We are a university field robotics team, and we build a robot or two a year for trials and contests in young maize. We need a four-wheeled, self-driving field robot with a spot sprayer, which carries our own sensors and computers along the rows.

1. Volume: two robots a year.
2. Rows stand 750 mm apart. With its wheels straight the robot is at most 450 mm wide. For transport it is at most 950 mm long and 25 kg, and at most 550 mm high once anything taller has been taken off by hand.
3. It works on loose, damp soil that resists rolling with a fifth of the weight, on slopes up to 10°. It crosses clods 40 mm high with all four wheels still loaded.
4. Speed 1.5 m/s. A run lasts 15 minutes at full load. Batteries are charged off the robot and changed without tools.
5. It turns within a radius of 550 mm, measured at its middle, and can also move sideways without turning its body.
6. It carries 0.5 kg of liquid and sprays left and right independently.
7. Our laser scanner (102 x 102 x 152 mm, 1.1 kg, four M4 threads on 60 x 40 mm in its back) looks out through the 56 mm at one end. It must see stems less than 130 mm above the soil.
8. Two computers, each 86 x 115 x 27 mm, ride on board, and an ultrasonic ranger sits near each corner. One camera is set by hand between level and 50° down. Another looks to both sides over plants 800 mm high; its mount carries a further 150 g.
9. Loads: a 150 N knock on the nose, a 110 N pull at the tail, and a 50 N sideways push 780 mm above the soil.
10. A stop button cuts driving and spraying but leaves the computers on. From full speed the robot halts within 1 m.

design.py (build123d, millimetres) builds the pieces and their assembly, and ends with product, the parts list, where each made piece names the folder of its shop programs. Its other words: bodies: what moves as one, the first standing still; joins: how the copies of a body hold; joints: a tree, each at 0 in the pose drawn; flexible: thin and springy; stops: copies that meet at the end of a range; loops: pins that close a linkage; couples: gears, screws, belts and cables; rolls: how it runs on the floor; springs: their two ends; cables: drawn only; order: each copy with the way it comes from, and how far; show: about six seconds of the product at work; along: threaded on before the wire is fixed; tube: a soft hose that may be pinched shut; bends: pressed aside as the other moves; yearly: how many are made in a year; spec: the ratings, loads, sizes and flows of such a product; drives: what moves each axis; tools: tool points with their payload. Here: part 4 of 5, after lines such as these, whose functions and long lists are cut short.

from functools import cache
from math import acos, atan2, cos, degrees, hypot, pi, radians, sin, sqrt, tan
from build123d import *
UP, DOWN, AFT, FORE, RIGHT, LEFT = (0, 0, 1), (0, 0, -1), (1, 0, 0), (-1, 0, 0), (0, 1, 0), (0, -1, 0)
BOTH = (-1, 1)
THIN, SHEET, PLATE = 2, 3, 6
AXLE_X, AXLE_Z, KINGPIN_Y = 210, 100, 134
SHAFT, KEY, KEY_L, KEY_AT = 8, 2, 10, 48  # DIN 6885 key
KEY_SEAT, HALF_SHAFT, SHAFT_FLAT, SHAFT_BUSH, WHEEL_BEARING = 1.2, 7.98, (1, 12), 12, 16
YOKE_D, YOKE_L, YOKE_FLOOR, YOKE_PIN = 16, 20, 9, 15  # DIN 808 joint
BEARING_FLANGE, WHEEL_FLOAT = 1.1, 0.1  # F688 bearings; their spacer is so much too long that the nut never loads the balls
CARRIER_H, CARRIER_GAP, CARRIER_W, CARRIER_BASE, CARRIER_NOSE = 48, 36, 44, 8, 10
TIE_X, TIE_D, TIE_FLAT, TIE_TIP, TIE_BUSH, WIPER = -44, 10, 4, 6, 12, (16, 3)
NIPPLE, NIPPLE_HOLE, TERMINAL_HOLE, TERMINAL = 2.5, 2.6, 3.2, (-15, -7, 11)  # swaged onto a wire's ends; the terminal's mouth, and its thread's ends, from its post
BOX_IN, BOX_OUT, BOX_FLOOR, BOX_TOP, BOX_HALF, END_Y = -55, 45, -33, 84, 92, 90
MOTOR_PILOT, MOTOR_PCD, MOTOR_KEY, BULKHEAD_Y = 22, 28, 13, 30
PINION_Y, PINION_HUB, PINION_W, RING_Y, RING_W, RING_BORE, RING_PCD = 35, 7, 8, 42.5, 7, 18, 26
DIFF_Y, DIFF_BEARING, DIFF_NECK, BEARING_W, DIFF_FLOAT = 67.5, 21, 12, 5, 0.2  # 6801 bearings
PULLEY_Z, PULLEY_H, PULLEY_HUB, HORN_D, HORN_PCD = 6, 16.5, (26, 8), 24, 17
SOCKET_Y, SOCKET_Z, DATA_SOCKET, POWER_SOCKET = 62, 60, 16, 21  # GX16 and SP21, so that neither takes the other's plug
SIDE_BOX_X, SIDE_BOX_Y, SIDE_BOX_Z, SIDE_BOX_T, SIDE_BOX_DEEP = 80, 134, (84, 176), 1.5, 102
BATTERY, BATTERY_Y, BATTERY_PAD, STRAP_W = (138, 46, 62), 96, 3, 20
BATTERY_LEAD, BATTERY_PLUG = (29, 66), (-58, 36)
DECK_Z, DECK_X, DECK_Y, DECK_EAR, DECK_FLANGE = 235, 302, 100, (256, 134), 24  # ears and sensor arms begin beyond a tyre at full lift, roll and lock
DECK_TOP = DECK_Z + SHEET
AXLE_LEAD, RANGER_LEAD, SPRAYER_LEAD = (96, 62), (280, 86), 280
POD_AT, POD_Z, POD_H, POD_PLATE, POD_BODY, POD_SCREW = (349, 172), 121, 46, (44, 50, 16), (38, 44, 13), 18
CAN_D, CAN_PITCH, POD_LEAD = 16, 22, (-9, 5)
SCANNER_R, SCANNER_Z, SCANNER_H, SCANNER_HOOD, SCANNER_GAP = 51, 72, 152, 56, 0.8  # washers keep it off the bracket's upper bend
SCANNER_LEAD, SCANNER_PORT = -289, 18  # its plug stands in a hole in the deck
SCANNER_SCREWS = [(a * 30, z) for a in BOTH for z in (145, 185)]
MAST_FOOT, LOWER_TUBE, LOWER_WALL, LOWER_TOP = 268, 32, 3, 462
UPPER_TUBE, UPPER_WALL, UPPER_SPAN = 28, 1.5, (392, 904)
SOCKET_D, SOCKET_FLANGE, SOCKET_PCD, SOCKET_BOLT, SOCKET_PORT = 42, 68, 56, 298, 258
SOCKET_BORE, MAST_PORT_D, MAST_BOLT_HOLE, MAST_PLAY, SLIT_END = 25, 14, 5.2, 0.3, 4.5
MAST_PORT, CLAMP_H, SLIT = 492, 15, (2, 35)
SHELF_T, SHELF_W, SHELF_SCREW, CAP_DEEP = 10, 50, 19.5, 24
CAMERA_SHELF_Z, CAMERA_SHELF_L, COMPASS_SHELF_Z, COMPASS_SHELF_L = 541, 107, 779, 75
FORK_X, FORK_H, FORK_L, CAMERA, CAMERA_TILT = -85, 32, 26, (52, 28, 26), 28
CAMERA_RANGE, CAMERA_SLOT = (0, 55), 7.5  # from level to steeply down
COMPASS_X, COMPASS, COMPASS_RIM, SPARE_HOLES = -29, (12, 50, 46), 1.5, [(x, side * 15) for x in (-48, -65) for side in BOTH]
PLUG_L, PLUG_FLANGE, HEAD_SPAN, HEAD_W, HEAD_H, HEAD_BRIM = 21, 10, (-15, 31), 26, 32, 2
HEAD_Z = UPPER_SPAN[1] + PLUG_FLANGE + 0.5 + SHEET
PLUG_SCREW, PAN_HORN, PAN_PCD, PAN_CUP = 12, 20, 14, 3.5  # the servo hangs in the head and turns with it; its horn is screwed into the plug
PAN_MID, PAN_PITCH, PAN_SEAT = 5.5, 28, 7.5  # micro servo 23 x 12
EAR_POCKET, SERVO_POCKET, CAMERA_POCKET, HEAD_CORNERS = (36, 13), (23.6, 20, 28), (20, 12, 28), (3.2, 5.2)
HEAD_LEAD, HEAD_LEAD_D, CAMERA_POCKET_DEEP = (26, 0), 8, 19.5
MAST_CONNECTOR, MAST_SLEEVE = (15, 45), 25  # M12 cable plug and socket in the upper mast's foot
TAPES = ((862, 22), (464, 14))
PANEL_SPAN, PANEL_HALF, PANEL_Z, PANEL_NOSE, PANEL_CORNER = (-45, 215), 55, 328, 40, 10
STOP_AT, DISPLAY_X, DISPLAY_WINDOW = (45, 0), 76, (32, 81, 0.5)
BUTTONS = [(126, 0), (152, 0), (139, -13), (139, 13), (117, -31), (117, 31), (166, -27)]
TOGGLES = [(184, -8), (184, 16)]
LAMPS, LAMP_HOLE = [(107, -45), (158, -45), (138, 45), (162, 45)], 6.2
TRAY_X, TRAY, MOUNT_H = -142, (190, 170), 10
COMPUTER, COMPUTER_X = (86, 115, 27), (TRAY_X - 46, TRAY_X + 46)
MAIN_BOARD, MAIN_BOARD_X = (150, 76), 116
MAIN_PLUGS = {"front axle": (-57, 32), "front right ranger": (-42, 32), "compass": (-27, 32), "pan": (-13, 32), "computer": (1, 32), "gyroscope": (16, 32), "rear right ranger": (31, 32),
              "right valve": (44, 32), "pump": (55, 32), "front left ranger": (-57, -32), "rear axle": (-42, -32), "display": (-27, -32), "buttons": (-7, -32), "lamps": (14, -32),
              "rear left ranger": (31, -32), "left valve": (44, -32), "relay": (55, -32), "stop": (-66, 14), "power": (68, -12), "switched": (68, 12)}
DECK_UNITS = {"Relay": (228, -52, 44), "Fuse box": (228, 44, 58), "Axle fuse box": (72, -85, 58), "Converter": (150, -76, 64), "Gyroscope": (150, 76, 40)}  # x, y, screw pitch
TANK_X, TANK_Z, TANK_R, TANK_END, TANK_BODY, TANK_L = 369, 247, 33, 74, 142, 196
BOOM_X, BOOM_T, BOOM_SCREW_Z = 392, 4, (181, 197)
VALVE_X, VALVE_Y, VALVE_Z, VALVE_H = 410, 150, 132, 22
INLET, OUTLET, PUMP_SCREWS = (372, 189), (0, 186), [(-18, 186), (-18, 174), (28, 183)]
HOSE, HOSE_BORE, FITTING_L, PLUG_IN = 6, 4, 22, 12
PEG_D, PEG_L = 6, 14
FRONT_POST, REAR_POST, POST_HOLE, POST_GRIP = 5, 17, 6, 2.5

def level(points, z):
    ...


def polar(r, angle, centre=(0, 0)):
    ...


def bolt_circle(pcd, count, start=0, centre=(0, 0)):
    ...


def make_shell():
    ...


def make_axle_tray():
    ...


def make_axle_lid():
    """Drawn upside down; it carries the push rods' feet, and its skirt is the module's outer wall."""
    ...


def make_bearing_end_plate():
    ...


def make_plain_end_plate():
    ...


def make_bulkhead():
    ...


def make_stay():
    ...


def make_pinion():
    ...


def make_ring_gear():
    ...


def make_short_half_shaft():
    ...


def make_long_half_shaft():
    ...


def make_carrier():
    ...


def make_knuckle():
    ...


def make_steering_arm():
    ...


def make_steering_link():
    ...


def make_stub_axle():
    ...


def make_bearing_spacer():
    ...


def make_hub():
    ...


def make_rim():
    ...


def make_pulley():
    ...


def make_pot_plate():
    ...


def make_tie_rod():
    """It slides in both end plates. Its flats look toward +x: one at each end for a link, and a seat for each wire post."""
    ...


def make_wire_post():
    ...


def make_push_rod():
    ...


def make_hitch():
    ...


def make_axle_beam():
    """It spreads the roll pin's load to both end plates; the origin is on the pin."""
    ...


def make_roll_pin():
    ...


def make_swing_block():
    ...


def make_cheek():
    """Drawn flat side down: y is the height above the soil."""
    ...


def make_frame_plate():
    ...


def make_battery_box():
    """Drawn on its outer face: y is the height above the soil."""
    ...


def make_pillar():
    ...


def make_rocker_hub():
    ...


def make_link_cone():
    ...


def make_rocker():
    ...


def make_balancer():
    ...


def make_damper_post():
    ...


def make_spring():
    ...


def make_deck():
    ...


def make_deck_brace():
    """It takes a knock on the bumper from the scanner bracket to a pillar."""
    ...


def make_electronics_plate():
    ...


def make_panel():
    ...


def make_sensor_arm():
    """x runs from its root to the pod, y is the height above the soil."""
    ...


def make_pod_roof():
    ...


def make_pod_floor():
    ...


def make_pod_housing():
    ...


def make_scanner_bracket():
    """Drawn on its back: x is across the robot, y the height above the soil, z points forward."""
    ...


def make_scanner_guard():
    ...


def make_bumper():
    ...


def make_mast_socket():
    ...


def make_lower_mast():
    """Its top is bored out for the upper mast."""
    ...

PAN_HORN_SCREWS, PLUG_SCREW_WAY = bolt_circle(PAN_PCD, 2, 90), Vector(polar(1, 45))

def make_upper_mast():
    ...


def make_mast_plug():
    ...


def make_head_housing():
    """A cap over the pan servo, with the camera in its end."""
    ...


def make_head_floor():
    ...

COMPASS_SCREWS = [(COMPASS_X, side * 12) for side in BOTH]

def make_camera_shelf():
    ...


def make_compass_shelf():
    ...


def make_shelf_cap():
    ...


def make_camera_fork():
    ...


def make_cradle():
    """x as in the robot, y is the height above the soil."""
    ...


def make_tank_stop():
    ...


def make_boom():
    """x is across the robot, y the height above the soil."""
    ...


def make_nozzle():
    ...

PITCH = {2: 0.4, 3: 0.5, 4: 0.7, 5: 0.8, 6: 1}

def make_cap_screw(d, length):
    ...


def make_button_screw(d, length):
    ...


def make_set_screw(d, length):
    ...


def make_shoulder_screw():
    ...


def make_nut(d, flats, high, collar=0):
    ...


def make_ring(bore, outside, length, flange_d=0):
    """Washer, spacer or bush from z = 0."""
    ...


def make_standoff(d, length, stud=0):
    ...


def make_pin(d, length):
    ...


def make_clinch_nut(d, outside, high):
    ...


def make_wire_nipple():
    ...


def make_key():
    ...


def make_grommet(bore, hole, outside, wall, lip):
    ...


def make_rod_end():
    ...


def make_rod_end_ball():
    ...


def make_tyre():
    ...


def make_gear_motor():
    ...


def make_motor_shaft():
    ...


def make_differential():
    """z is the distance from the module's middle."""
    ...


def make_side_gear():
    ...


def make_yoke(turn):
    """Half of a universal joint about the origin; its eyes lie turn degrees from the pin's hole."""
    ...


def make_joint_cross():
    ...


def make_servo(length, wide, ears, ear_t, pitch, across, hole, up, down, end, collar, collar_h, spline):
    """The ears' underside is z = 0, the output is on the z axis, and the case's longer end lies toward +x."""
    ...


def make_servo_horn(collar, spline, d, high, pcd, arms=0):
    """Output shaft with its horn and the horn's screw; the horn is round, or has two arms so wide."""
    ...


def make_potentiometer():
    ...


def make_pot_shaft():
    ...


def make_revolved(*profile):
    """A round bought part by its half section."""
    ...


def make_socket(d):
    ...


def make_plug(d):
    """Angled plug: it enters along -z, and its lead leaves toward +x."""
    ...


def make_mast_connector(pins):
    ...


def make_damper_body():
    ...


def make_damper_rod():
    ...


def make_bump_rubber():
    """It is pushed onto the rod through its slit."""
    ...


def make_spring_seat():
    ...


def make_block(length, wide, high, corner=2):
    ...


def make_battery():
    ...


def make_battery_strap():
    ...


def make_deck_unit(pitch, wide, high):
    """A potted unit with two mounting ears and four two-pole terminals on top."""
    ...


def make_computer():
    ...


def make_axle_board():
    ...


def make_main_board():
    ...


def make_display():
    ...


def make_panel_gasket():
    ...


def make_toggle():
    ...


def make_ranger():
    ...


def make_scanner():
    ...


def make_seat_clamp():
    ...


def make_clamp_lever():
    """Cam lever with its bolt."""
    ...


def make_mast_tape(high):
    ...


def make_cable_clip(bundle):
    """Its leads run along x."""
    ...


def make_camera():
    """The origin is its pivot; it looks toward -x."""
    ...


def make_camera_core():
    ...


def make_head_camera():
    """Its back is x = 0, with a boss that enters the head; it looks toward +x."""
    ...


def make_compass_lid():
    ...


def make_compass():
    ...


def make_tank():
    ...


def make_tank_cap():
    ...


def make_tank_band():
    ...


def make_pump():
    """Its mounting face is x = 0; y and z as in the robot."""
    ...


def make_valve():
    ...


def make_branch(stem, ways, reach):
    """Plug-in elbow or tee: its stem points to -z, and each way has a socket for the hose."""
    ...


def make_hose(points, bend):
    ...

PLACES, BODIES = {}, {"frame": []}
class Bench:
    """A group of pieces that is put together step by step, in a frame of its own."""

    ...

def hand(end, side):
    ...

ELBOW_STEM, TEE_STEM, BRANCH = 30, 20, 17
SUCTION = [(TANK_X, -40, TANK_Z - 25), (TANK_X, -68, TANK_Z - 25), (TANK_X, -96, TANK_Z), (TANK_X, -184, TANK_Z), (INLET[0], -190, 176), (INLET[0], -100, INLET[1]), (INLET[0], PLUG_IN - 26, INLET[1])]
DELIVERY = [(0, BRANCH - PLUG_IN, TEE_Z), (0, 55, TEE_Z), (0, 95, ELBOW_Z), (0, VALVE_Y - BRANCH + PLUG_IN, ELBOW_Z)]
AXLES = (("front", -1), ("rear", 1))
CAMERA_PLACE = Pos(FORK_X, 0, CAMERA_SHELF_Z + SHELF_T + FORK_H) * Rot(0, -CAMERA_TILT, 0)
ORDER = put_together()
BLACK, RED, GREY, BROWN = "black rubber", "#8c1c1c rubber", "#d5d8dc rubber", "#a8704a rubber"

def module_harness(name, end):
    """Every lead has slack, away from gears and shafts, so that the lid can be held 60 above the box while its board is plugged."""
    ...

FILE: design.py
def harness():
    robot, under = Bench("harness"), DECK_Z - 14
    board = lambda which, z: [(MAIN_BOARD_X + MAIN_PLUGS[which][0], MAIN_PLUGS[which][1], h) for h in (z, DECK_TOP + 12)]
    hole = lambda spot, low, high: [(*spot, low), (*spot, high)]
    port = lambda k, dx, side, z=None: [(COMPUTER_X[k] + dx, side * y, h) for y, h in ([(80, z)] if z else []) + [(80, 263), (COMPUTER[1] / 2 + 2, 263)]]

    def tab(unit, k, z):
        x, y, _ = DECK_UNITS[unit]
        spot = (x, y + 6 * k - 9) if x > PANEL_SPAN[1] else (x + 6 * k - 9, y)
        return hole(spot, z, DECK_TOP + 7 + {"Relay": 28, "Fuse box": 22, "Axle fuse box": 22, "Converter": 18, "Gyroscope": 14}[unit])

    for k, side in enumerate(BOTH):
        spot = (BATTERY_LEAD[0], side * BATTERY_LEAD[1])
        plug = (side * BATTERY_PLUG[0], side * BATTERY_LEAD[1])
        slack = [(*plug, SIDE_BOX_Z[0] + SIDE_BOX_T + BATTERY_PAD + BATTERY_PLUG[1] - 8), (*plug, 93), (*spot, 93)]  # it lets the box be drawn out and unplugged
        way = [(205, -66, 300)] if side < 0 else [(195, 66, 300)]
        robot.pair(4, RED, (1, -side, 0), *slack, (*spot, 300), *way, *tab("Fuse box", 3 * k, 300))
    robot.lead(5, RED, *tab("Fuse box", 1, 293)[::-1], *tab("Relay", 3, 293))
    robot.lead(5, RED, *tab("Relay", 0, 296)[::-1], *tab("Axle fuse box", 3, 296))
    logic, drives = (hole(spot, 300, PANEL_Z - 14) for spot in TOGGLES[::-1])
    beside = lambda points, dx: [(x + dx, y, z) for x, y, z in points]
    robot.lead(3, RED, *tab("Fuse box", 2, 286)[::-1], *beside(logic, 3))
    robot.lead(3, RED, *beside(logic, -3)[::-1], *board("power", 280))
    robot.lead(3, RED, *beside(board("power", 276), 3)[::-1], *tab("Converter", 3, 280))
    robot.lead(2, RED, *beside(board("stop", 278), -2.5)[::-1], *beside(drives, 3))
    stop = hole(STOP_AT, 290, PANEL_Z + THIN - 28)
    robot.lead(2, RED, *beside(drives, -3)[::-1], *beside(stop, 3))
    robot.lead(2, RED, *beside(stop, -3)[::-1], *beside(board("stop", 270), 2.5))
    for a, finish in zip(BOTH, (RED, BLACK)):
        robot.lead(2, finish, *beside(tab("Relay", 2, 287 - 2 * a), 3 * a)[::-1], (200, -32, 287 - 2 * a), *beside(board("relay", 287 - 2 * a), 1.25 * a))
    robot.lead(3, RED, *tab("Axle fuse box", 2, 291)[::-1], *board("switched", 286))
    robot.lead(2, GREY, *tab("Gyroscope", 0, 272)[::-1], *board("gyroscope", 272))
    robot.lead(2, GREY, *hole((DISPLAY_X, -30), PANEL_Z - 10, 300), *board("display", 275))
    for socket, spots, deep in (("buttons", BUTTONS, 14), ("lamps", LAMPS, 7)):
        for k, spot in enumerate(spots):
            for finish, terminal, pin in ((GREY, -1.8, k), (BLACK, 1.8, len(spots))):
                robot.lead(1.1, finish, *beside(hole(spot, PANEL_Z - deep, 303), terminal), *beside(board(socket, 272), 2 * pin - len(spots)))

    for name, end in AXLES:
        module_harness(name, end)
        x = end * (AXLE_X + BOX_IN - 23)
        for side in BOTH:
            y, axle = side * SOCKET_Y, f"{name} axle"
            spot = (AXLE_LEAD[0], side * AXLE_LEAD[1]) if end > 0 else (-BATTERY_LEAD[0], side * BATTERY_LEAD[1])
            start = [(x, y - side * s / sqrt(2), AXLE_Z + SOCKET_Z + s / sqrt(2), axle) for s in (13, 34)]
            start += [(*spot, under)] if end > 0 else [(-90, y, under - 4), (*spot, under - 4)]
            over = lambda z: [(*spot, z)] + [(DISPLAY_X - 4, side * 56, z)] * (end > 0)
            if side == end:
                robot.lead(5, RED, *start, *over(294), *tab("Axle fuse box", (1 + end) // 2, 294))
            else:
                robot.lead(4, GREY, *start, *over(284), *board(f"{name} axle", 284))
        for side in BOTH:
            flip = lambda p, z: (end * p[0], side * p[1], z)
            roof = tuple(Vector(POD_AT) + Vector(POD_LEAD).rotate(Axis.Z, 45))
            socket = tuple(Vector(POD_AT) + Vector(0, 2).rotate(Axis.Z, 45))
            inside = [flip((225, 88), 272), flip((-50, 82), 272)] if end < 0 else [flip((245, 86), 276), flip((178, 84), 276)]
            robot.lead(2.5, BROWN, flip(socket, 153), flip(roof, 158), flip(roof, 186), flip((318, 130), 202), flip(RANGER_LEAD, 214), flip(RANGER_LEAD, 256), *inside, *board(f"{name} {hand(1, side)} ranger", 274))

    for y, finish, rest in ((-2.2, RED, [(-225, -74, 286), *tab("Converter", 0, 282)]), (2.2, GREY, port(0, -26, 1, 289))):
        robot.lead(4, finish, (SCANNER_LEAD, y, SCANNER_Z + SCANNER_H + 16), (SCANNER_LEAD, y, 262), (-255, y, 286), *rest)
    for k in (0, 1):
        robot.lead(3, RED, *port(k, 0, -1, 288)[::-1], (60, -88, 288 - 3 * k), *tab("Converter", 1 + k, 286))
    robot.lead(3, GREY, *port(0, 26, 1)[::-1], *port(1, -26, 1))
    robot.lead(3, GREY, *port(1, 0, 1, 290)[::-1], (60, 84, 290), *board("computer", 290))

    robot.pair(1.6, RED, RIGHT, (BOOM_X - 70, 5, 186), (SPRAYER_LEAD, 0, 200), (SPRAYER_LEAD, 0, 270), (205, 5, 272), *board("pump", 272))
    for side in BOTH:
        y = side * VALVE_Y
        robot.pair(1.3, BROWN, (1, -side, 0), (VALVE_X + 16, y, VALVE_Z - 7.5), (VALVE_X + 16, y, 110), (VALVE_X + 4, side * 118, 108), (378, side * 100, 135), (335, side * 36, 165), (SPRAYER_LEAD, side * 2.6, 212), (SPRAYER_LEAD, side * 2.6, 266),
                   (205, side * 9, 268), *board(f"{hand(1, side)} valve", 268))

    back, pins = UPPER_TUBE / 2 + 1.6, UPPER_SPAN[0] + MAST_CONNECTOR[1]
    down = lambda x, y, z, port_x: [(port_x, 28, z), (port_x, y, z), (x, y, pins + 15), (x, y, pins)]
    x, joined = HEAD_LEAD[0], HEAD_Z + 6  # the head's servo and camera share one sheath, which hangs in a loop for the pan
    robot.lead(1.5, BLACK, (PAN_MID + 11.5, 0, HEAD_Z + 20, "head"), (x - 1, 0, HEAD_Z + 20, "head"), (x, 0, joined, "head"))
    robot.lead(1.5, BLACK, (HEAD_SPAN[1] - 2.5, 0, HEAD_Z + CAMERA_POCKET[1], "head"), (x, 0, joined, "head"))
    robot.lead(3, BLACK, (x, 0, joined, "head"), (x, 0, HEAD_Z - 12, "head"), (x + 12, 0, HEAD_Z - 24, "head"), (x + 4, -1.7, HEAD_Z - 28), (back, -1.7, HEAD_Z - 22), (back, -1.7, 528), (24, 10, 510),
               (22, 28, MAST_PORT + 2), *down(2, 2, MAST_PORT + 2, 3))
    top = COMPASS_SHELF_Z + SHELF_T
    robot.lead(3, GREY, (COMPASS_X, -COMPASS[1] / 2, top + 8), (COMPASS_X, -37, top + 8), (COMPASS_X, -37, top - 19), (-26, 14, top - 19), (-2, 20, top - 45), (16, 10, top - 78), (back, 1.7, top - 105), (back, 1.7, 526), (22, 14, 506),
               (22, 28, MAST_PORT - 3), *down(2, -2, MAST_PORT - 3, 1))
    rear = [(*(CAMERA_PLACE * Pos(x, 0, 8)).position, "camera") for x in (20, 34)]
    robot.lead(3, BLACK, *rear, (-36, 20, 570), (-22, 32, 556), (-24, 30, MAST_PORT), *down(-2, 0, MAST_PORT, -3))

    # Under the connector four leads lie coiled in the lower mast; they let it be drawn out at the top
    for k, (finish, rest) in enumerate(((BLACK, [(70, 26, 280), *board("pan", 280)]), (BLACK, [(-45, 52, 294), *port(0, 0, 1, 294)]),
                                        (BLACK, [(-45, -52, 294), *port(0, 26, -1, 294)]), (GREY, [(45, -20, 276), *board("compass", 276)]))):
        angle, start = 45 + 90 * k, UPPER_SPAN[0] - MAST_CONNECTOR[1]
        x, y = polar(8, angle)
        coil = [((*polar(10.5, angle + 90 * n), start - 4 - 2.7 * n), (*polar(1, angle + 90 * n + 90), -0.16)) for n in range(1, 12)]
        robot.cable(2.5, finish, ((*polar(4, angle), start), (*polar(1, angle + 45), -1)), *coil, ((x, y, SOCKET_BOLT), DOWN),
                    *robot.bent(2.5, (x, y, SOCKET_BOLT - 10), (x * 0.4, y * 0.3, SOCKET_PORT), (x * 0.4, 8 * y, SOCKET_PORT), *rest))


harness()


def copies(piece, part):
    return [place * part for place in PLACES[piece]]


def thread(male, d, pitch, start, end):
    return {"male": male, "d": d, "pitch": pitch, "from": list(start), "to": list(end)}


def driving(way, front=(0, 0, 0), rear=(0, 0, 0), pan=0):
    """The way rolled, and each axle's steering, lift and roll."""
    axles = {f"{name} {axis}": angle for name, angles in (("front", front), ("rear", rear)) for axis, angle in zip(("steering", "lift", "roll"), angles)}
    return {"roll": way, **axles, "camera pan": pan}


def tapped(d, mouths, way, depth):
    return [thread(False, d, PITCH[d], p, Vector(p) + Vector(way) * depth) for p in mouths]


if __name__ == "__main__":
    assembly = Compound(children=[
        *copies("Axle tray", make_axle_tray()),  # Axle tray
        *copies("Axle lid", make_axle_lid()),  # Axle lid
        *copies("Potentiometer plate", make_pot_plate()),  # Potentiometer plate
        *copies("Hitch", make_hitch()),  # Hitch
        *copies("Cheek", make_cheek()),  # Cheek
        *copies("Frame plate", make_frame_plate()),  # Frame plate
        *copies("Battery box", make_battery_box()),  # Battery box
        *copies("Deck", make_deck()),  # Deck
        *copies("Electronics plate", make_electronics_plate()),  # Electronics plate
        *copies("Pod roof", make_pod_roof()),  # Pod roof
        *copies("Pod floor", make_pod_floor()),  # Pod floor
        *copies("Scanner bracket", make_scanner_bracket()),  # Scanner bracket
        *copies("Scanner guard", make_scanner_guard()),  # Scanner guard
        *copies("Camera fork", make_camera_fork()),  # Camera fork
        *copies("Bearing end plate", make_bearing_end_plate()),  # Bearing end plate
        *copies("Plain end plate", make_plain_end_plate()),  # Plain end plate
        *copies("Bulkhead", make_bulkhead()),  # Bulkhead
        *copies("Carrier", make_carrier()),  # Carrier
        *copies("Knuckle", make_knuckle()),  # Knuckle
        *copies("Steering arm", make_steering_arm()),  # Steering arm
        *copies("Hub", make_hub()),  # Hub
        *copies("Pulley", make_pulley()),  # Pulley
        *copies("Tie rod", make_tie_rod()),  # Tie rod
        *copies("Push rod", make_push_rod()),  # Push rod
        *copies("Swing block", make_swing_block()),  # Swing block
        *copies("Pillar", make_pillar()),  # Pillar
        *copies("Rocker hub", make_rocker_hub()),  # Rocker hub
        *copies("Link cone", make_link_cone()),  # Link cone

        *copies("Axle beam", make_axle_beam()),  # Axle beam
        *copies("Deck brace", make_deck_brace()),  # Deck brace
        *copies("Bumper", make_bumper()),  # Bumper
        *copies("Rocker", make_rocker()),  # Rocker
        *copies("Balancer", make_balancer()),  # Balancer
        *copies("Sensor arm", make_sensor_arm()),  # Sensor arm
        *copies("Mast socket", make_mast_socket()),  # Mast socket
        *copies("Lower mast", make_lower_mast()),  # Lower mast
        *copies("Upper mast", make_upper_mast()),  # Upper mast
        *copies("Mast plug", make_mast_plug()),  # Mast plug
        *copies("Head housing", make_head_housing()),  # Head housing
        *copies("Camera shelf", make_camera_shelf()),  # Camera shelf
        *copies("Compass shelf", make_compass_shelf()),  # Compass shelf
        *copies("Shelf cap", make_shelf_cap()),  # Shelf cap
        *copies("Cradle", make_cradle()),  # Cradle
        *copies("Boom", make_boom()),  # Boom
        *copies("Short half shaft", make_short_half_shaft()),  # Short half shaft
        *copies("Long half shaft", make_long_half_shaft()),  # Long half shaft
        *copies("Bearing spacer", make_bearing_spacer()),  # Bearing spacer
        *copies("Damper post", make_damper_post()),  # Damper post
        *copies("Roll pin", make_roll_pin()),  # Roll pin
        *copies("Stub axle", make_stub_axle()),  # Stub axle
        *copies("Pinion", make_pinion()),  # Pinion
        *copies("Ring gear", make_ring_gear()),  # Ring gear
        *copies("Spring", make_spring()),  # Spring
        *copies("Rim", make_rim()),  # Rim
        *copies("Nozzle", make_nozzle()),  # Nozzle
        *copies("Pod housing", make_pod_housing()),  # Pod housing
        *copies("Shell", make_shell()),  # Shell
        *copies("Panel", make_panel()),  # Panel
        *copies("Axle board", make_axle_board()),  # Axle board
        *copies("Main board", make_main_board()),  # Main board
        *copies("Steering link", make_steering_link()),  # Steering link
        *copies("Wire post", make_wire_post()),  # Wire post
        *copies("Stay", make_stay()),  # Stay
        *copies("Head floor", make_head_floor()),  # Head floor
        *copies("Tank stop", make_tank_stop()),  # Tank stop
        *copies("Gear motor", make_gear_motor()),  # Gear motor
        *copies("Gear motor shaft", make_motor_shaft()),  # Gear motor shaft
        *copies("Differential case", make_differential()),  # Differential case
        *copies("Side gear", make_side_gear()),  # Side gear
        *copies("Outer yoke", make_yoke(0)),  # Outer yoke
        *copies("Inner yoke", make_yoke(90)),  # Inner yoke
        *copies("Joint cross", make_joint_cross()),  # Joint cross
        *copies("Differential bearing outer ring", make_ring(15.4, DIFF_BEARING, BEARING_W)),  # Differential bearing outer ring
        *copies("Differential bearing inner ring", make_ring(DIFF_NECK, 14.9, BEARING_W)),  # Differential bearing inner ring
        *copies("Wheel bearing outer ring", make_revolved((5.35, 0.4), (6.4, 0.4), (6.4, 0), (9, 0), (9, BEARING_FLANGE), (8, BEARING_FLANGE), (8, 5, 0.2), (6.4, 5), (6.4, 4.6), (5.35, 4.6))),  # Wheel bearing outer ring
        *copies("Wheel bearing inner ring", make_ring(SHAFT, 10.6, BEARING_W)),  # Wheel bearing inner ring
        *copies("Steering servo", make_servo(66, 30, 83, 4, 75, 17.8, 5.5, 15, 41, 16.5, 18, 2, 8)),  # Steering servo
        *copies("Steering servo horn", make_servo_horn(17, 8, HORN_D, 6, HORN_PCD)),  # Steering servo horn
        *copies("Pan servo", make_servo(23, 12, 32.5, 2.5, PAN_PITCH, 0, 2.2, 7, 18, 11.5 - PAN_MID, 11.5, 4, 4.8)),  # Pan servo
        *copies("Pan servo horn", make_servo_horn(11, 4.8, PAN_HORN, 2.5, PAN_PCD, 9)),  # Pan servo horn
        *copies("Potentiometer", make_potentiometer()),  # Potentiometer
        *copies("Potentiometer shaft", make_pot_shaft()),  # Potentiometer shaft
        *copies("Rod end", make_rod_end()),  # Rod end
        *copies("Rod end ball", make_rod_end_ball()),  # Rod end ball
        *copies("Damper body", make_damper_body()),  # Damper body
        *copies("Damper rod", make_damper_rod()),  # Damper rod
        *copies("Spring seat", make_spring_seat()),  # Spring seat
        *copies("Bump rubber", make_bump_rubber()),  # Bump rubber
        *copies("Kingpin bush", make_ring(6.04, 8, 6, 12)),  # Kingpin bush
        *copies("Trunnion bush", make_ring(6.04, 8, 3, 12)),  # Trunnion bush
        *copies("Roll bush", make_ring(12.04, 14, 11, 20)),  # Roll bush
        *copies("Rocker bush", make_ring(10.04, 12, 6, 18)),  # Rocker bush
        *copies("Tie rod bush", make_ring(TIE_D + 0.06, TIE_BUSH, PLATE, 16)),  # Tie rod bush
        *copies("Wiper", make_ring(TIE_D, *WIPER)),  # Wiper
        *copies("Wire nipple", make_wire_nipple()),  # Wire nipple
        *copies("Wire terminal", make_revolved((0, TERMINAL[0]), (1.25, TERMINAL[0], 0.3), (1.25, TERMINAL[1]), (1.5, TERMINAL[1]), (1.5, TERMINAL[2], 0.3), (0, TERMINAL[2]))),  # Wire terminal
        *copies("Shaft bush", make_ring(SHAFT + 0.04, SHAFT_BUSH, CARRIER_BASE)),  # Shaft bush
        *copies("Shoulder screw", make_shoulder_screw()),  # Shoulder screw
        *copies("Spring pin", make_pin(3, YOKE_D)),  # Spring pin
        *copies("Key", make_key()),  # Key
        *copies("Clinch nut M4", make_clinch_nut(4, 7.9, 2)),  # Clinch nut M4
        *copies("Clinch nut M3", make_clinch_nut(3, 6.3, 1.5)),  # Clinch nut M3
        *copies("Washer M6", make_ring(6.4, 12, 1.6)),  # Washer M6
        *copies("Washer M4", make_ring(4.3, 9, SCANNER_GAP)),  # Washer M4
        *copies("Nut M3", make_nut(3, 5.5, 2.4)),  # Nut M3
        *copies("Large washer M3", make_ring(3.2, 9, 0.8)),  # Large washer M3
        *copies("Large washer M5", make_ring(5.3, 15, 1.2)),  # Large washer M5
        *copies("Lock nut M3", make_nut(3, 5.5, 2.4, 1.6)),  # Lock nut M3
        *copies("Lock nut M4", make_nut(4, 7, 3.2, 1.8)),  # Lock nut M4
        *copies("Lock nut M5", make_nut(5, 8, 4.7, 1.5)),  # Lock nut M5
        *copies("Lock nut M6", make_nut(6, 10, 5.2, 1.8)),  # Lock nut M6
        *copies("Panel nut M6", make_nut(6, 8, 2)),  # Panel nut M6
        *copies("Panel nut M7", make_nut(7, 10, 2)),  # Panel nut M7
        *copies("Panel nut M12", make_nut(12, 14, 2)),  # Panel nut M12
        *copies("Panel nut M16", make_nut(16, 19, 3)),  # Panel nut M16
        *copies("Panel nut M21", make_nut(21, 24, 4)),  # Panel nut M21
        *copies("Socket", make_socket(DATA_SOCKET)),  # Socket
        *copies("Plug", make_plug(DATA_SOCKET)),  # Plug
        *copies("Power socket", make_socket(POWER_SOCKET)),  # Power socket
        *copies("Power plug", make_plug(POWER_SOCKET)),  # Power plug
        *copies("Tyre", make_tyre()),  # Tyre
        *copies("Grommet", make_grommet(10, 16, 18, SHEET, 3)),  # Grommet
        *copies("Shell washer", make_ring(3.2, 8, 3)),  # Shell washer
        *copies("Small grommet", make_grommet(3, 6, 7.4, THIN, 2)),  # Small grommet
        *copies("Head grommet", make_grommet(3, 6, 7.4, SHEET, 2)),  # Head grommet
        *copies("Shell bush", make_revolved((1.6, -POST_GRIP), (2.9, -POST_GRIP), (2.9, 0), (4, 0), (4, 3, 0.6), (1.6, 3))),  # Shell bush
        *copies("Cable bush", make_ring(12, MAST_PORT_D + 0.4, 4.5, 17)),  # Cable bush
        *copies("Mast seal", make_ring(LOWER_TUBE - 1, LOWER_TUBE + 3, 3)),  # Mast seal
        *copies("Panel gasket", make_panel_gasket()),  # Panel gasket
        *copies("Display window", make_block(*DISPLAY_WINDOW)),  # Display window
        *copies("Mast sleeve", make_ring(MAST_CONNECTOR[0] - 0.4, UPPER_TUBE - 2 * UPPER_WALL + 0.4, MAST_SLEEVE)),  # Mast sleeve
        *copies("Mast connector plug", make_mast_connector(True)),  # Mast connector plug
        *copies("Mast connector socket", make_mast_connector(False)),  # Mast connector socket
        *copies("Rubber mount", make_revolved((0, -6), (2, -6), (2, 0), (6, 0), (6, MOUNT_H), (2, MOUNT_H), (2, MOUNT_H + 8), (0, MOUNT_H + 8))),  # Rubber mount
        *copies("Pack plug", make_block(8, 16, 19, 0)),  # Pack plug
        *copies("Battery", make_battery()),  # Battery
        *copies("Battery pad", make_block(BATTERY[0], BATTERY[1] - 2, BATTERY_PAD)),  # Battery pad
        *copies("Battery strap", make_battery_strap()),  # Battery strap
        *copies("Computer", make_computer()),  # Computer
        *copies("Relay", make_deck_unit(44, 28, 28)),  # Relay
        *copies("Fuse box", make_deck_unit(58, 26, 22)),  # Fuse box
        *copies("Axle fuse box", make_deck_unit(58, 26, 22)),  # Axle fuse box
        *copies("Converter", make_deck_unit(64, 32, 18)),  # Converter
        *copies("Gyroscope", make_deck_unit(40, 26, 14)),  # Gyroscope
        *copies("Ultrasonic ranger", make_ranger()),  # Ultrasonic ranger
        *copies("Laser scanner", make_scanner()),  # Laser scanner
        *copies("Laser scanner hood", make_revolved((0, 0), (39, 0, 3), (39, 8), (46, SCANNER_HOOD), (0, SCANNER_HOOD))),  # Laser scanner hood
        *copies("Display", make_display()),  # Display
        *copies("Stop button body", make_revolved((0, -28), (7, -28), (7, -10), (8, -10), (8, 0), (9.5, 0), (9.5, 5, 1), (0, 5))),  # Stop button body
        *copies("Stop button head", make_revolved((0, 5), (8.5, 5), (8.5, 10), (10.5, 13), (10.5, 18, 1.5), (0, 19))),  # Stop button head
        *copies("Push button", make_revolved((0, -16), (4, -16), (4, -10), (6, -10), (6, 0), (7.5, 0), (7.5, 4, 1), (5, 4), (5, 6.5, 1), (0, 7))),  # Push button
        *copies("Toggle switch", make_toggle()),  # Toggle switch
        *copies("Panel lamp", make_revolved((0, -9), (3, -9, 0.4), (3, 0), (4.25, 0), (4.25, 1.2, 0.4), (1.5, 1.2), (1.5, 2.4, 0.7), (0, 2.4))),  # Panel lamp
        *copies("Seat clamp", make_seat_clamp()),  # Seat clamp
        *copies("Seat clamp lever", make_clamp_lever()),  # Seat clamp lever
        *copies("Seat clamp nut", make_ring(5, 11, 10)),  # Seat clamp nut
        *copies("Camera", make_camera()),  # Camera
        *copies("Camera core", make_camera_core()),  # Camera core
        *copies("Head camera", make_head_camera()),  # Head camera
        *copies("Compass", make_compass()),  # Compass
        *copies("Compass lid", make_compass_lid()),  # Compass lid
        *copies("Wide mast tape", make_mast_tape(TAPES[0][1])),  # Wide mast tape
        *copies("Narrow mast tape", make_ring(UPPER_TUBE, UPPER_TUBE + 1.2, TAPES[1][1])),  # Narrow mast tape
        *copies("Mast tie", make_mast_tape(3)),  # Mast tie
        *copies("Cable clip 2", make_cable_clip(2)),  # Cable clip 2
        *copies("Cable clip 6", make_cable_clip(6)),  # Cable clip 6
        *copies("Tank", make_tank()),  # Tank
        *copies("Tank cap", make_tank_cap()),  # Tank cap
        *copies("Peg sleeve", make_ring(4.2, PEG_D, PEG_L)),  # Peg sleeve
        *copies("Tank band", make_tank_band()),  # Tank band
        *copies("Pump", make_pump()),  # Pump
        *copies("Valve body", make_valve()),  # Valve body
        *copies("Valve coil", make_revolved((0, 0), (5.5, 0), (5.5, 4), (7.5, 4, 0.6), (7.5, 30, 1), (3, 30), (3, 32), (0, 32))),  # Valve coil
        *copies("Push-in fitting", make_revolved((1.25, -4), (2.5, -4, 0.4), (2.5, 0), (5, 0, 0.5), (5, 5), (6.2, 5, 0.5), (6.2, FITTING_L, 1), (HOSE / 2 - 0.04, FITTING_L), (HOSE / 2 - 0.04, FITTING_L - PLUG_IN), (1.25, FITTING_L - PLUG_IN))),  # Push-in fitting
        *copies("Elbow", make_branch(ELBOW_STEM, [AFT], BRANCH)),  # Elbow
        *copies("Tee", make_branch(TEE_STEM, [LEFT, RIGHT], BRANCH)),  # Tee
        *copies("Strainer", make_revolved((3, -8), (5, -8, 0.5), (6, 0), (6, 10, 1), (2, 10), (2, 0), (3, 0))),  # Strainer
        *copies("Suction hose", make_hose(SUCTION, 24)),  # Suction hose
        *copies("Delivery hose", make_hose(DELIVERY, 40)),  # Delivery hose
        *copies("Cap screw M4x14", make_cap_screw(4, 14)),  # Cap screw M4x14
        *copies("Dowel 6x14", make_pin(6, 14)),  # Dowel 6x14
        *copies("Dowel 6x20", make_pin(6, 20)),  # Dowel 6x20
        *copies("Dowel 4x12", make_pin(4, 12)),  # Dowel 4x12
        *copies("Cap screw M3x12", make_cap_screw(3, 12)),  # Cap screw M3x12
        *copies("Set screw M3x3", make_set_screw(3, 3)),  # Set screw M3x3
        *copies("Button screw M3x10", make_button_screw(3, 10)),  # Button screw M3x10
        *copies("Button screw M3x16", make_button_screw(3, 16)),  # Button screw M3x16
        *copies("Standoff M4x35", make_standoff(4, 35)),  # Standoff M4x35
        *copies("Button screw M4x10", make_button_screw(4, 10)),  # Button screw M4x10
        *copies("Stud standoff M4x30", make_standoff(4, 30, 8)),  # Stud standoff M4x30
        *copies("Stud standoff M4x10", make_standoff(4, 10, 8)),  # Stud standoff M4x10
        *copies("Set screw M3x12", make_set_screw(3, 12)),  # Set screw M3x12
        *copies("Cap screw M3x14", make_cap_screw(3, 14)),  # Cap screw M3x14
        *copies("Button screw M3x8", make_button_screw(3, 8)),  # Button screw M3x8
        *copies("Cap screw M4x12", make_cap_screw(4, 12)),  # Cap screw M4x12
        *copies("Standoff M3x10", make_standoff(3, 10)),  # Standoff M3x10
        *copies("Button screw M3x6", make_button_screw(3, 6)),  # Button screw M3x6
        *copies("Button screw M5x12", make_button_screw(5, 12)),  # Button screw M5x12
        *copies("Button screw M4x8", make_button_screw(4, 8)),  # Button screw M4x8
        *copies("Standoff M5x50", make_standoff(5, 50)),  # Standoff M5x50
        *copies("Cap screw M5x16", make_cap_screw(5, 16)),  # Cap screw M5x16
        *copies("Cap screw M3x25", make_cap_screw(3, 25)),  # Cap screw M3x25
        *copies("Cap screw M3x20", make_cap_screw(3, 20)),  # Cap screw M3x20
        *copies("Spacer 2", make_ring(3.2, 5, 2)),  # Spacer 2
        *copies("Standoff M3x80", make_standoff(3, 80)),  # Standoff M3x80
        *copies("Standoff M3x90", make_standoff(3, 90)),  # Standoff M3x90
        *copies("Cap screw M3x55", make_cap_screw(3, 55)),  # Cap screw M3x55
        *copies("Button screw M4x25", make_button_screw(4, 25)),  # Button screw M4x25
        *copies("Button screw M5x16", make_button_screw(5, 16)),  # Button screw M5x16
        *copies("Cap screw M5x50", make_cap_screw(5, 50)),  # Cap screw M5x50
        *copies("Button screw M3x20", make_button_screw(3, 20)),  # Button screw M3x20
        *copies("Spacer 5", make_ring(3.2, 5, 5)),  # Spacer 5
        *copies("Spacer 17", make_ring(3.2, 5, 17)),  # Spacer 17
        *copies("Button screw M3x30", make_button_screw(3, 30)),  # Button screw M3x30
        *copies("Button screw M3x35", make_button_screw(3, 35)),  # Button screw M3x35
        *copies("Cap screw M2x8", make_cap_screw(2, 8)),  # Cap screw M2x8
        *copies("Thumb screw M4x8", make_revolved((0, -8), (2, -8, 0.5), (2, 0), (4, 0), (4, 6), (8, 6, 0.4), (8, 9.5, 0.4), (0, 9.5))),  # Thumb screw M4x8
        *copies("Cap screw M4x35", make_cap_screw(4, 35)),  # Cap screw M4x35
        *copies("Cap screw M4x16", make_cap_screw(4, 16)),  # Cap screw M4x16
    ])

product = {
    "name": "Field robot with spot sprayer",
    "yearly": 2,  # a university team builds a robot or two a year
    "pieces": {
        "Axle tray": {"folder": "axle_tray", "material": "aluminium 5052-H32", "finish": "aluminium"},
        "Axle lid": {"folder": "axle_lid", "material": "aluminium 5052-H32", "finish": "aluminium"},
        "Potentiometer plate": {"folder": "pot_plate", "material": "aluminium 5052-H32", "finish": "aluminium"},
        "Hitch": {"folder": "hitch", "material": "aluminium 5052-H32", "finish": "aluminium"},
        "Cheek": {"folder": "cheek", "material": "aluminium 5052-H32", "finish": "aluminium"},
        "Frame plate": {"folder": "frame_plate", "material": "aluminium 5052-H32", "finish": "aluminium"},
        "Battery box": {"folder": "battery_box", "material": "aluminium 5052-H32", "finish": "aluminium"},
        "Deck": {"folder": "deck", "material": "aluminium 5052-H32", "finish": "aluminium"},
        "Electronics plate": {"folder": "electronics_plate", "material": "aluminium 5052-H32", "finish": "aluminium"},
        "Pod roof": {"folder": "pod_roof", "material": "aluminium 5052-H32", "finish": "aluminium"},
        "Pod floor": {"folder": "pod_floor", "material": "aluminium 5052-H32", "finish": "aluminium"},
        "Scanner bracket": {"folder": "scanner_bracket", "material": "aluminium 5052-H32", "finish": "aluminium"},
        "Scanner guard": {"folder": "scanner_guard", "material": "aluminium 5052-H32", "finish": "aluminium"},
        "Camera fork": {"folder": "camera_fork", "material": "aluminium 5052-H32", "finish": "aluminium"},
        "Bearing end plate": {"folder": "bearing_end_plate", "material": "aluminium 6061-T6", "finish": "aluminium"},
        "Plain end plate": {"folder": "plain_end_plate", "material": "aluminium 6061-T6", "finish": "aluminium"},
        "Bulkhead": {"folder": "bulkhead", "material": "aluminium 6061-T6", "finish": "aluminium"},
        "Carrier": {"folder": "carrier", "material": "aluminium 6061-T6", "finish": "aluminium"},
        "Knuckle": {"folder": "knuckle", "material": "aluminium 6061-T6", "finish": "aluminium"},
        "Steering arm": {"folder": "steering_arm", "material": "aluminium 6061-T6", "finish": "aluminium"},
        "Hub": {"folder": "hub", "material": "aluminium 6061-T6", "finish": "aluminium"},
        "Pulley": {"folder": "pulley", "material": "aluminium 6061-T6", "finish": "aluminium"},
        "Tie rod": {"folder": "tie_rod", "material": "stainless steel 303", "finish": "stainless steel"},
        "Push rod": {"folder": "push_rod", "material": "aluminium 6061-T6", "finish": "aluminium"},
        "Swing block": {"folder": "swing_block", "material": "aluminium 6061-T6", "finish": "aluminium"},
        "Pillar": {"folder": "pillar", "material": "aluminium 6061-T6", "finish": "aluminium"},
        "Rocker hub": {"folder": "rocker_hub", "material": "aluminium 6061-T6", "finish": "aluminium"},
        "Link cone": {"folder": "link_cone", "material": "aluminium 6061-T6", "finish": "aluminium"},
        "Axle beam": {"folder": "axle_beam", "material": "aluminium 6061-T6", "finish": "aluminium"},
        "Deck brace": {"folder": "deck_brace", "material": "aluminium 6061-T6", "finish": "aluminium"},
        "Bumper": {"folder": "bumper", "material": "aluminium 6061-T6", "finish": "aluminium"},
        "Rocker": {"folder": "rocker", "material": "aluminium 6061-T6", "finish": "aluminium"},
        "Balancer": {"folder": "balancer", "material": "aluminium 6061-T6", "finish": "aluminium"},
        "Sensor arm": {"folder": "sensor_arm", "material": "aluminium 6061-T6", "finish": "aluminium"},
        "Mast socket": {"folder": "mast_socket", "material": "aluminium 6061-T6", "finish": "aluminium"},
        "Lower mast": {"folder": "lower_mast", "material": "aluminium 6061-T6", "finish": "aluminium"},
        "Upper mast": {"folder": "upper_mast", "material": "aluminium 6061-T6", "finish": "aluminium"},
        "Mast plug": {"folder": "mast_plug", "material": "aluminium 6061-T6", "finish": "aluminium"},
        "Head housing": {"folder": "head_housing", "material": "aluminium 6061-T6", "finish": "aluminium"},
        "Camera shelf": {"folder": "camera_shelf", "material": "aluminium 6061-T6", "finish": "aluminium"},
        "Compass shelf": {"folder": "compass_shelf", "material": "aluminium 6061-T6", "finish": "aluminium"},
        "Shelf cap": {"folder": "shelf_cap", "material": "aluminium 6061-T6", "finish": "aluminium"},
        "Cradle": {"folder": "cradle", "material": "aluminium 6061-T6", "finish": "aluminium"},
        "Boom": {"folder": "boom", "material": "aluminium 6061-T6", "finish": "aluminium"},
        "Short half shaft": {"folder": "short_half_shaft", "material": "stainless steel 303", "finish": "stainless steel"},
        "Long half shaft": {"folder": "long_half_shaft", "material": "stainless steel 303", "finish": "stainless steel"},
        "Bearing spacer": {"folder": "bearing_spacer", "material": "stainless steel 303", "finish": "stainless steel"},
        "Damper post": {"folder": "damper_post", "material": "stainless steel 303", "finish": "stainless steel"},
        "Roll pin": {"folder": "roll_pin", "material": "stainless steel 420", "finish": "stainless steel"},
        "Stub axle": {"folder": "stub_axle", "material": "stainless steel 420", "finish": "stainless steel"},
        "Pinion": {"folder": "pinion", "material": "steel C45", "finish": "blackened steel"},
        "Ring gear": {"folder": "ring_gear", "material": "steel C45", "finish": "blackened steel"},
        "Spring": {"folder": "spring", "material": "stainless steel 304", "finish": "stainless steel"},
        "Rim": {"folder": "rim", "material": "acetal (POM)", "finish": "black plastic"},
        "Nozzle": {"folder": "nozzle", "material": "acetal (POM)", "finish": "white plastic"},
        "Pod housing": {"folder": "pod_housing", "material": "PA12", "finish": "black plastic"},
        "Shell": {"folder": "shell", "material": "ABS", "finish": "#1f3f9a paint"},
        "Panel": {"folder": "panel", "material": "aluminium 5052-H32", "finish": "#e4e7ee paint"},
        "Axle board": {"folder": "axle_board", "material": "FR4", "finish": "green plastic"},
        "Main board": {"folder": "main_board", "material": "FR4", "finish": "green plastic"},
        "Steering link": {"folder": "steering_link", "material": "aluminium 6061-T6", "finish": "aluminium"},
        "Wire post": {"folder": "wire_post", "material": "aluminium 6061-T6", "finish": "aluminium"},
        "Stay": {"folder": "stay", "material": "aluminium 6061-T6", "finish": "aluminium"},
        "Head floor": {"folder": "head_floor", "material": "aluminium 5052-H32", "finish": "aluminium"},
        "Tank stop": {"folder": "tank_stop", "material": "aluminium 5052-H32", "finish": "aluminium"},
        "Gear motor": {"bought": "planetary gear motor 36 mm, 12 V, 26:1, 740 rpm, 1.2 N m, 11 A, keyed shaft, thermistor, encoder 500 pulses", "finish": "grey zinc steel", "material": "steel", "grams": 430, "threads": tapped(3, level(bolt_circle(MOTOR_PCD, 4, 45), 0), DOWN, 7)},
        "Gear motor shaft": {"bought": "planetary gear motor 36 mm, 12 V, 26:1, 740 rpm, 1.2 N m, 11 A, keyed shaft, thermistor, encoder 500 pulses", "finish": "steel", "material": "steel C45", "grams": 11},
        "Differential case": {"bought": "sealed bevel differential gearbox for 1/5 model cars, 8 mm outputs", "finish": "blackened steel", "material": "steel", "grams": 95, "threads": tapped(3, level(bolt_circle(RING_PCD, 4), RING_Y + RING_W), UP, 6.5)},
        "Side gear": {"bought": "sealed bevel differential gearbox for 1/5 model cars, 8 mm outputs", "finish": "steel", "material": "steel", "grams": 20},
        "Outer yoke": {"bought": "universal joint DIN 808 G, 8 x 16 x 40", "finish": "steel", "material": "steel", "grams": 17},
        "Inner yoke": {"bought": "universal joint DIN 808 G, 8 x 16 x 40", "finish": "steel", "material": "steel", "grams": 17},
        "Joint cross": {"bought": "universal joint DIN 808 G, 8 x 16 x 40", "finish": "steel", "material": "steel", "grams": 4},
        "Differential bearing outer ring": {"bought": "BEARING 6801"},
        "Differential bearing inner ring": {"bought": "BEARING 6801"},
        "Wheel bearing outer ring": {"bought": "flanged ball bearing F688-2RS, 8 x 16 x 5", "finish": "steel", "material": "bearing steel", "grams": 3},
        "Wheel bearing inner ring": {"bought": "flanged ball bearing F688-2RS, 8 x 16 x 5", "finish": "steel", "material": "bearing steel", "grams": 1.5},
        "Steering servo": {"bought": "hobby servo large 150 g, 66 x 30, 2.4 N m, 6 V, with round metal horn", "finish": "black plastic", "material": "PA6-GF30", "grams": 149},
        "Steering servo horn": {"bought": "hobby servo large 150 g, 66 x 30, 2.4 N m, 6 V, with round metal horn", "finish": "aluminium", "material": "aluminium", "grams": 10, "threads": tapped(3, level(bolt_circle(HORN_PCD, 4), 24), DOWN, 6)},
        "Pan servo": {"bought": "digital coreless micro servo 20 g, 23 x 12, steel gears, two ball bearings, 0.4 N m, 5 V, with two-armed metal horn", "finish": "black plastic", "material": "PA6-GF30", "grams": 18},
        "Pan servo horn": {"bought": "digital coreless micro servo 20 g, 23 x 12, steel gears, two ball bearings, 0.4 N m, 5 V, with two-armed metal horn", "finish": "aluminium", "material": "aluminium", "grams": 3, "threads": tapped(3, level(PAN_HORN_SCREWS, 14.5), DOWN, 2.5)},
        "Potentiometer": {"bought": "sealed potentiometer 10k linear, 17 mm, bush M7, 6 mm shaft with flat", "finish": "zinc steel", "material": "steel", "grams": 7, "threads": [thread(True, 7, 0.75, (0, 0, 0), (0, 0, 5))]},
        "Potentiometer shaft": {"bought": "sealed potentiometer 10k linear, 17 mm, bush M7, 6 mm shaft with flat", "finish": "steel", "material": "steel", "grams": 3},
        "Rod end": {"bought": "steel ball link for models, M3 stud, bore 3", "finish": "blackened steel", "material": "zinc steel", "grams": 3, "threads": [thread(True, 3, 0.5, (27, 0, 0), (12, 0, 0))]},
        "Rod end ball": {"bought": "steel ball link for models, M3 stud, bore 3", "finish": "chrome", "material": "bearing steel", "grams": 1.5},
        "Damper body": {"bought": "oil damper for model cars, 85 mm between eyes, stroke 28", "finish": "dark grey paint", "material": "aluminium", "grams": 14},
        "Damper rod": {"bought": "oil damper for model cars, 85 mm between eyes, stroke 28", "finish": "chrome", "material": "steel", "grams": 5},
        "Spring seat": {"bought": "oil damper for model cars, 85 mm between eyes, stroke 28", "finish": "aluminium", "material": "aluminium", "grams": 1.5},
        "Bump rubber": {"bought": "slit bump rubber 3 x 9 x 15 for model dampers, 70 Shore A", "finish": "black rubber", "material": "rubber NBR"},
        "Kingpin bush": {"bought": "flanged polymer plain bush 6 x 8 x 7", "finish": "dark grey plastic", "material": "PA6"},
        "Trunnion bush": {"bought": "flanged sintered bronze bush 6 x 8 x 4", "finish": "bronze", "material": "sintered bronze"},
        "Roll bush": {"bought": "flanged polymer plain bush 12 x 14 x 12", "finish": "dark grey plastic", "material": "PA6"},
        "Rocker bush": {"bought": "flanged polymer plain bush 10 x 12 x 7", "finish": "dark grey plastic", "material": "PA6"},
        "Tie rod bush": {"bought": "flanged polymer plain bush 10 x 12 x 7, flange 16", "finish": "dark grey plastic", "material": "PA6"},
        "Wiper": {"bought": "self-adhesive felt wiper ring 10 x 16 x 3", "finish": "grey fabric", "material": "felt"},
        "Wire nipple": {"bought": "swage nipple 2.5 x 5 for wire rope of 1 mm", "finish": "brass", "material": "brass"},
        "Wire terminal": {"bought": "swage stud M3 for wire rope of 1 mm", "finish": "stainless steel", "material": "stainless steel", "threads": [thread(True, 3, 0.5, (0, 0, TERMINAL[2]), (0, 0, TERMINAL[1]))]},
        "Shaft bush": {"bought": "sintered bronze bush 8 x 12 x 8", "finish": "bronze", "material": "sintered bronze"},
        "Shoulder screw": {"bought": "shoulder screw 6 x 8, short thread M5 x 6.5", "finish": "stainless steel", "material": "stainless steel", "threads": [thread(True, 5, 0.8, (0, 0, -8), (0, 0, -14.5))]},
        "Spring pin": {"bought": "spring pin ISO 8752, 3 x 16", "finish": "blackened steel", "material": "spring steel"},
        "Key": {"bought": "parallel key DIN 6885 A, 2 x 2 x 10", "finish": "steel", "material": "steel C45"},
        "Clinch nut M4": {"bought": "CLINCH M4"},
        "Clinch nut M3": {"bought": "CLINCH M3"},
        "Washer M6": {"bought": "ISO7089 M6"},
        "Washer M4": {"bought": "ISO7089 M4"},
        "Nut M3": {"bought": "ISO4032 M3"},
        "Large washer M3": {"bought": "large washer ISO 7093, M3", "finish": "stainless steel", "material": "stainless steel"},
        "Large washer M5": {"bought": "large washer ISO 7093, M5", "finish": "stainless steel", "material": "stainless steel"},
        "Lock nut M3": {"bought": "ISO10511 M3"},
        "Lock nut M4": {"bought": "ISO10511 M4"},
        "Lock nut M5": {"bought": "ISO7040 M5"},
        "Lock nut M6": {"bought": "ISO7040 M6"},
        "Panel nut M6": {"bought": "panel nut M6 x 0.75", "finish": "nickel", "material": "brass", "threads": [thread(False, 6, 0.75, (0, 0, 0), (0, 0, 2))]},
        "Panel nut M7": {"bought": "panel nut M7 x 0.75", "finish": "nickel", "material": "brass", "threads": [thread(False, 7, 0.75, (0, 0, 0), (0, 0, 2))]},
        "Panel nut M12": {"bought": "panel nut M12 x 0.75", "finish": "nickel", "material": "brass", "threads": [thread(False, 12, 0.75, (0, 0, 0), (0, 0, 2))]},
        "Panel nut M16": {"bought": "panel nut M16 x 1", "finish": "nickel", "material": "brass", "threads": [thread(False, 16, 1, (0, 0, 0), (0, 0, 3))]},
        "Panel nut M21": {"bought": "panel nut M21 x 1", "finish": "black plastic", "material": "PA6", "threads": [thread(False, 21, 1, (0, 0, 0), (0, 0, 4))]},
        "Socket": {"bought": "circular panel socket 16 mm, 4 poles, keyed, 5 A", "finish": "nickel", "material": "zinc", "grams": 9, "threads": [thread(True, 16, 1, (0, 0, 0), (0, 0, -9))]},
        "Plug": {"bought": "angled circular plug 16 mm, 4 poles, keyed, 5 A", "finish": "nickel", "material": "zinc", "grams": 18},
        "Power socket": {"bought": "sealed circular panel socket 21 mm, 2 poles, keyed, 30 A", "finish": "black plastic", "material": "PA6", "grams": 12, "threads": [thread(True, 21, 1, (0, 0, 0), (0, 0, -9))]},
        "Power plug": {"bought": "sealed angled circular plug 21 mm, 2 poles, keyed, 30 A", "finish": "black plastic", "material": "PA6", "grams": 22},
        "Tyre": {"bought": "model truck tyre 200 x 70, chevron tread, low profile", "finish": "#2b2826 rubber", "material": "rubber NR", "grams": 400},
        "Grommet": {"bought": "rubber grommet, bore 10, hole 16, panel 3", "finish": "black rubber", "material": "rubber EPDM"},
        "Shell washer": {"bought": "rubber washer 3.2 x 8 x 3", "finish": "black rubber", "material": "rubber EPDM"},
        "Small grommet": {"bought": "rubber grommet, bore 3, hole 6, panel 2", "finish": "black rubber", "material": "rubber EPDM"},
        "Head grommet": {"bought": "rubber grommet, bore 3, hole 6, panel 3", "finish": "black rubber", "material": "rubber EPDM"},
        "Shell bush": {"bought": "rubber shoulder washer 3.2 x 8 x 3", "finish": "#1f3f9a rubber", "material": "rubber EPDM"},
        "Cable bush": {"bought": "rubber cable bush with collar, bore 12, hole 14", "finish": "black rubber", "material": "rubber EPDM"},
        "Mast seal": {"bought": "square rubber sealing ring 31 x 35 x 3", "finish": "black rubber", "material": "rubber EPDM"},
        "Panel gasket": {"bought": "self-adhesive closed-cell EPDM sponge strip 6 x 4.5", "finish": "#e4e7ee foam", "material": "foam"},
        "Display window": {"bought": "self-adhesive clear polycarbonate film 32 x 81 x 0.5", "finish": "clear", "material": "PC"},
        "Mast sleeve": {"bought": "rubber sleeve 15 x 25 x 25", "finish": "black rubber", "material": "rubber EPDM"},
        "Mast connector plug": {"bought": "cable plug M12, 17 poles, keyed, shielded, 1.5 A, wired on site", "finish": "nickel", "material": "zinc", "grams": 25, "threads": [thread(True, 12, 1, (0, 0, 0), (0, 0, -8))]},
        "Mast connector socket": {"bought": "cable socket M12, 17 poles, keyed, shielded, 1.5 A, wired on site", "finish": "nickel", "material": "zinc", "grams": 25, "threads": [thread(False, 12, 1, (0, 0, 0), (0, 0, 10))]},
        "Rubber mount": {"bought": "anti-vibration mount 12 x 10 with two studs M4", "finish": "black plastic", "material": "steel and elastomer", "grams": 4, "threads": [thread(True, 4, 0.7, (0, 0, 0), (0, 0, -6)), thread(True, 4, 0.7, (0, 0, 10), (0, 0, 18))]},
        "Pack plug": {"bought": "angled plug XT60, keyed, 30 A", "finish": "yellow plastic", "material": "PA6", "grams": 5},
        "Battery": {"bought": "hard-case lithium polymer battery 11.1 V, 10 Ah, 40 A, with protection board and thermistor", "finish": "#6a1c22 plastic", "material": "lithium polymer", "grams": 810},
        "Battery pad": {"bought": "self-adhesive foam battery pad, 3 mm", "finish": "black foam", "material": "foam"},
        "Battery strap": {"bought": "hook-and-loop battery strap 20 x 300", "finish": "black fabric", "material": "fabric"},
        "Computer": {"bought": "fanless embedded computer with WLAN, 12 V, 8 W", "finish": "black paint", "material": "aluminium", "grams": 330, "threads": tapped(3, [(0, side * 40, 0) for side in BOTH], UP, 7)},
        "Relay": {"bought": "relay module 12 V, 70 A, with terminals and mounting ears", "finish": "black plastic", "material": "PA6", "grams": 40},
        "Fuse box": {"bought": "blade fuse box, two ways and a common minus, with fuses 40 A and 5 A", "finish": "black plastic", "material": "PA6", "grams": 45},
        "Axle fuse box": {"bought": "blade fuse box, three ways and a common minus, with fuses 20 A, 20 A and 3 A", "finish": "black plastic", "material": "PA6", "grams": 50},
        "Converter": {"bought": "DC converter 9-18 V to 12 V, 4 A", "finish": "aluminium", "material": "aluminium", "grams": 70},
        "Gyroscope": {"bought": "gyroscope and inclinometer module, 5 V", "finish": "orange plastic", "material": "ABS", "grams": 25},
        "Ultrasonic ranger": {"bought": "ultrasonic ranger module 43 x 20, I2C, 5 V", "finish": "aluminium", "material": "aluminium", "grams": 11},
        "Laser scanner": {"bought": "laser scanner 270 degrees, 102 x 102 x 152, 12 V, 10 W", "finish": "#2f8fd0 paint", "material": "aluminium", "grams": 950, "threads": tapped(4, [(SCANNER_R, y, z - SCANNER_Z) for y, z in SCANNER_SCREWS], FORE, 9)},
        "Laser scanner hood": {"bought": "laser scanner 270 degrees, 102 x 102 x 152, 12 V, 10 W", "finish": "black plastic", "material": "PC", "grams": 150},
        "Display": {"bought": "LCD module 20 x 2, 96 x 32, I2C, 5 V, with spacers", "finish": "#c4ccd2 plastic", "material": "FR4 and glass", "grams": 35},
        "Stop button body": {"bought": "sealed emergency stop button 16 mm, 21 mm head, latching, 1 NC, 3 A", "finish": "black plastic", "material": "PA6", "grams": 10, "threads": [thread(True, 16, 1, (0, 0, 0), (0, 0, -10))]},
        "Stop button head": {"bought": "sealed emergency stop button 16 mm, 21 mm head, latching, 1 NC, 3 A", "finish": "red plastic", "material": "PA6", "grams": 4},
        "Push button": {"bought": "sealed panel push button 12 mm, momentary, 2 A", "finish": "black plastic", "material": "PA6", "grams": 4, "threads": [thread(True, 12, 0.75, (0, 0, 0), (0, 0, -10))]},
        "Toggle switch": {"bought": "sealed toggle switch M6, two poles, on-off, 6 A 28 V DC", "finish": "chrome", "material": "brass", "grams": 6, "threads": [thread(True, 6, 0.75, (0, 0, 0), (0, 0, 8))]},
        "Panel lamp": {"bought": "sealed LED panel lamp 6 mm, threaded, 10 mA", "finish": "black plastic", "material": "PA6", "grams": 1, "threads": [thread(True, 6, 0.75, (0, 0, 0), (0, 0, -9))]},
        "Seat clamp": {"bought": "quick-release seat clamp 32 mm", "finish": "black paint", "material": "aluminium", "grams": 20},
        "Seat clamp lever": {"bought": "quick-release cam lever with clamp screw M5", "finish": "black paint", "material": "aluminium", "grams": 18, "threads": [thread(True, 5, 0.8, (23.5, 4, CLAMP_H / 2), (23.5, 18, CLAMP_H / 2))]},
        "Seat clamp nut": {"bought": "round nut M5 for quick-release levers", "finish": "black paint", "material": "aluminium", "threads": tapped(5, [(0, 0, 0)], UP, 10)},
        "Camera": {"bought": "USB camera 5 V, 52 x 28 x 26, with bare leads", "finish": "#c9cdd4 plastic", "material": "ABS", "grams": 40, "threads": tapped(3, [(x, y, 0) for x in (0, -CAMERA_SLOT) for y in (-CAMERA[1] / 2, CAMERA[1] / 2 - 7)], RIGHT, 7)},
        "Camera core": {"bought": "USB camera 5 V, 52 x 28 x 26, with bare leads", "finish": "black plastic", "material": "ABS", "grams": 20},
        "Head camera": {"bought": "sealed USB camera module 5 V, 32 x 24, with bare leads", "finish": "black plastic", "material": "ABS", "grams": 8},
        "Compass": {"bought": "electronic compass in a case, I2C, 5 V", "finish": "#dfe2e6 plastic", "material": "ABS", "grams": 32, "threads": tapped(3, [(0, y, 0) for _, y in COMPASS_SCREWS], UP, 8)},
        "Compass lid": {"bought": "electronic compass in a case, I2C, 5 V", "finish": "#33353d plastic", "material": "ABS", "grams": 3},
        "Wide mast tape": {"bought": "adhesive rubber tape 22 mm", "finish": "black rubber", "material": "rubber"},
        "Narrow mast tape": {"bought": "adhesive rubber tape 14 mm", "finish": "black rubber", "material": "rubber"},
        "Mast tie": {"bought": "cable tie 3 x 150", "finish": "black plastic", "material": "PA6", "flexible": True},
        "Cable clip 2": {"bought": "self-adhesive cable clip for 2 mm, base 12 x 12", "finish": "black plastic", "material": "PA6"},
        "Cable clip 6": {"bought": "self-adhesive cable clip for 6 mm, base 12 x 12", "finish": "black plastic", "material": "PA6"},
        "Tank": {"bought": "round bottle 0.5 l, neck 28 mm", "finish": "white plastic", "material": "HDPE", "grams": 42, "threads": [thread(True, 28, 3, (0, 0, TANK_L - 16), (0, 0, TANK_L))]},
        "Tank cap": {"bought": "vented bottle cap 28 mm with hose seal and one-way air inlet", "finish": "#2a9be0 plastic", "material": "PP", "grams": 5, "threads": [thread(False, 28, 3, (0, 0, -16), (0, 0, 0))]},
        "Peg sleeve": {"bought": "spacer sleeve 4.2 x 6 x 14", "finish": "aluminium", "material": "aluminium"},
        "Tank band": {"bought": "rubber ring 7 x 1.5, 145 round when slack", "finish": "#96283c rubber", "material": "rubber EPDM"},
        "Pump": {"bought": "diaphragm water pump 12 V, 1 A, 2 bar, with pressure cut-off, push-in ports 6 mm", "finish": "grey plastic", "material": "PP", "grams": 120, "threads": tapped(3, [(0, y, z) for y, z in PUMP_SCREWS], FORE, 8)},
        "Valve body": {"bought": "solenoid water valve 2/2, M5, 12 V, 3 W, closed at rest", "finish": "brass", "material": "brass", "grams": 50, "threads": tapped(5, [(0, 0, -VALVE_H / 2), (0, 0, VALVE_H / 2 - 5)], UP, 5) + tapped(3, [(BOOM_X + BOOM_T - VALVE_X, 0, a * 6) for a in BOTH], AFT, 6.6)},
        "Valve coil": {"bought": "solenoid water valve 2/2, M5, 12 V, 3 W, closed at rest", "finish": "stainless steel", "material": "steel", "grams": 30},
        "Push-in fitting": {"bought": "straight push-in fitting M5, 6 mm", "finish": "#2c7a96 plastic", "material": "PBT", "grams": 5, "threads": [thread(True, 5, 0.8, (0, 0, 0), (0, 0, -4))]},
        "Elbow": {"bought": "plug-in elbow 6 mm, long stem", "finish": "#4d8fb0 plastic", "material": "PBT"},
        "Tee": {"bought": "plug-in tee 6 mm", "finish": "#4d8fb0 plastic", "material": "PBT"},
        "Strainer": {"bought": "suction strainer for 6 mm hose", "finish": "stainless steel", "material": "stainless steel", "grams": 6},
        "Suction hose": {"bought": "PU hose 6 x 4, 370 long", "finish": "#e6e9ec plastic", "material": "TPU", "tube": HOSE},
        "Delivery hose": {"bought": "PU hose 6 x 4, 145 long", "finish": "#e6e9ec plastic", "material": "TPU", "tube": HOSE},
        "Cap screw M4x14": {"bought": "ISO4762 M4x14", "finish": "stainless steel"},
        "Dowel 6x14": {"bought": "ISO2338 6x14"},
        "Dowel 6x20": {"bought": "ISO2338 6x20"},
        "Dowel 4x12": {"bought": "ISO2338 4x12"},
        "Cap screw M3x12": {"bought": "ISO4762 M3x12", "finish": "stainless steel"},
        "Set screw M3x3": {"bought": "ISO4026 M3x3", "finish": "stainless steel"},
        "Button screw M3x10": {"bought": "ISO7380 M3x10", "finish": "stainless steel"},
        "Button screw M3x16": {"bought": "ISO7380 M3x16", "finish": "stainless steel"},
        "Standoff M4x35": {"bought": "hexagon standoff M4 x 35, female", "finish": "aluminium", "material": "aluminium", "threads": tapped(4, [(0, 0, 0), (0, 0, 23)], UP, 12)},
        "Button screw M4x10": {"bought": "ISO7380 M4x10", "finish": "stainless steel"},
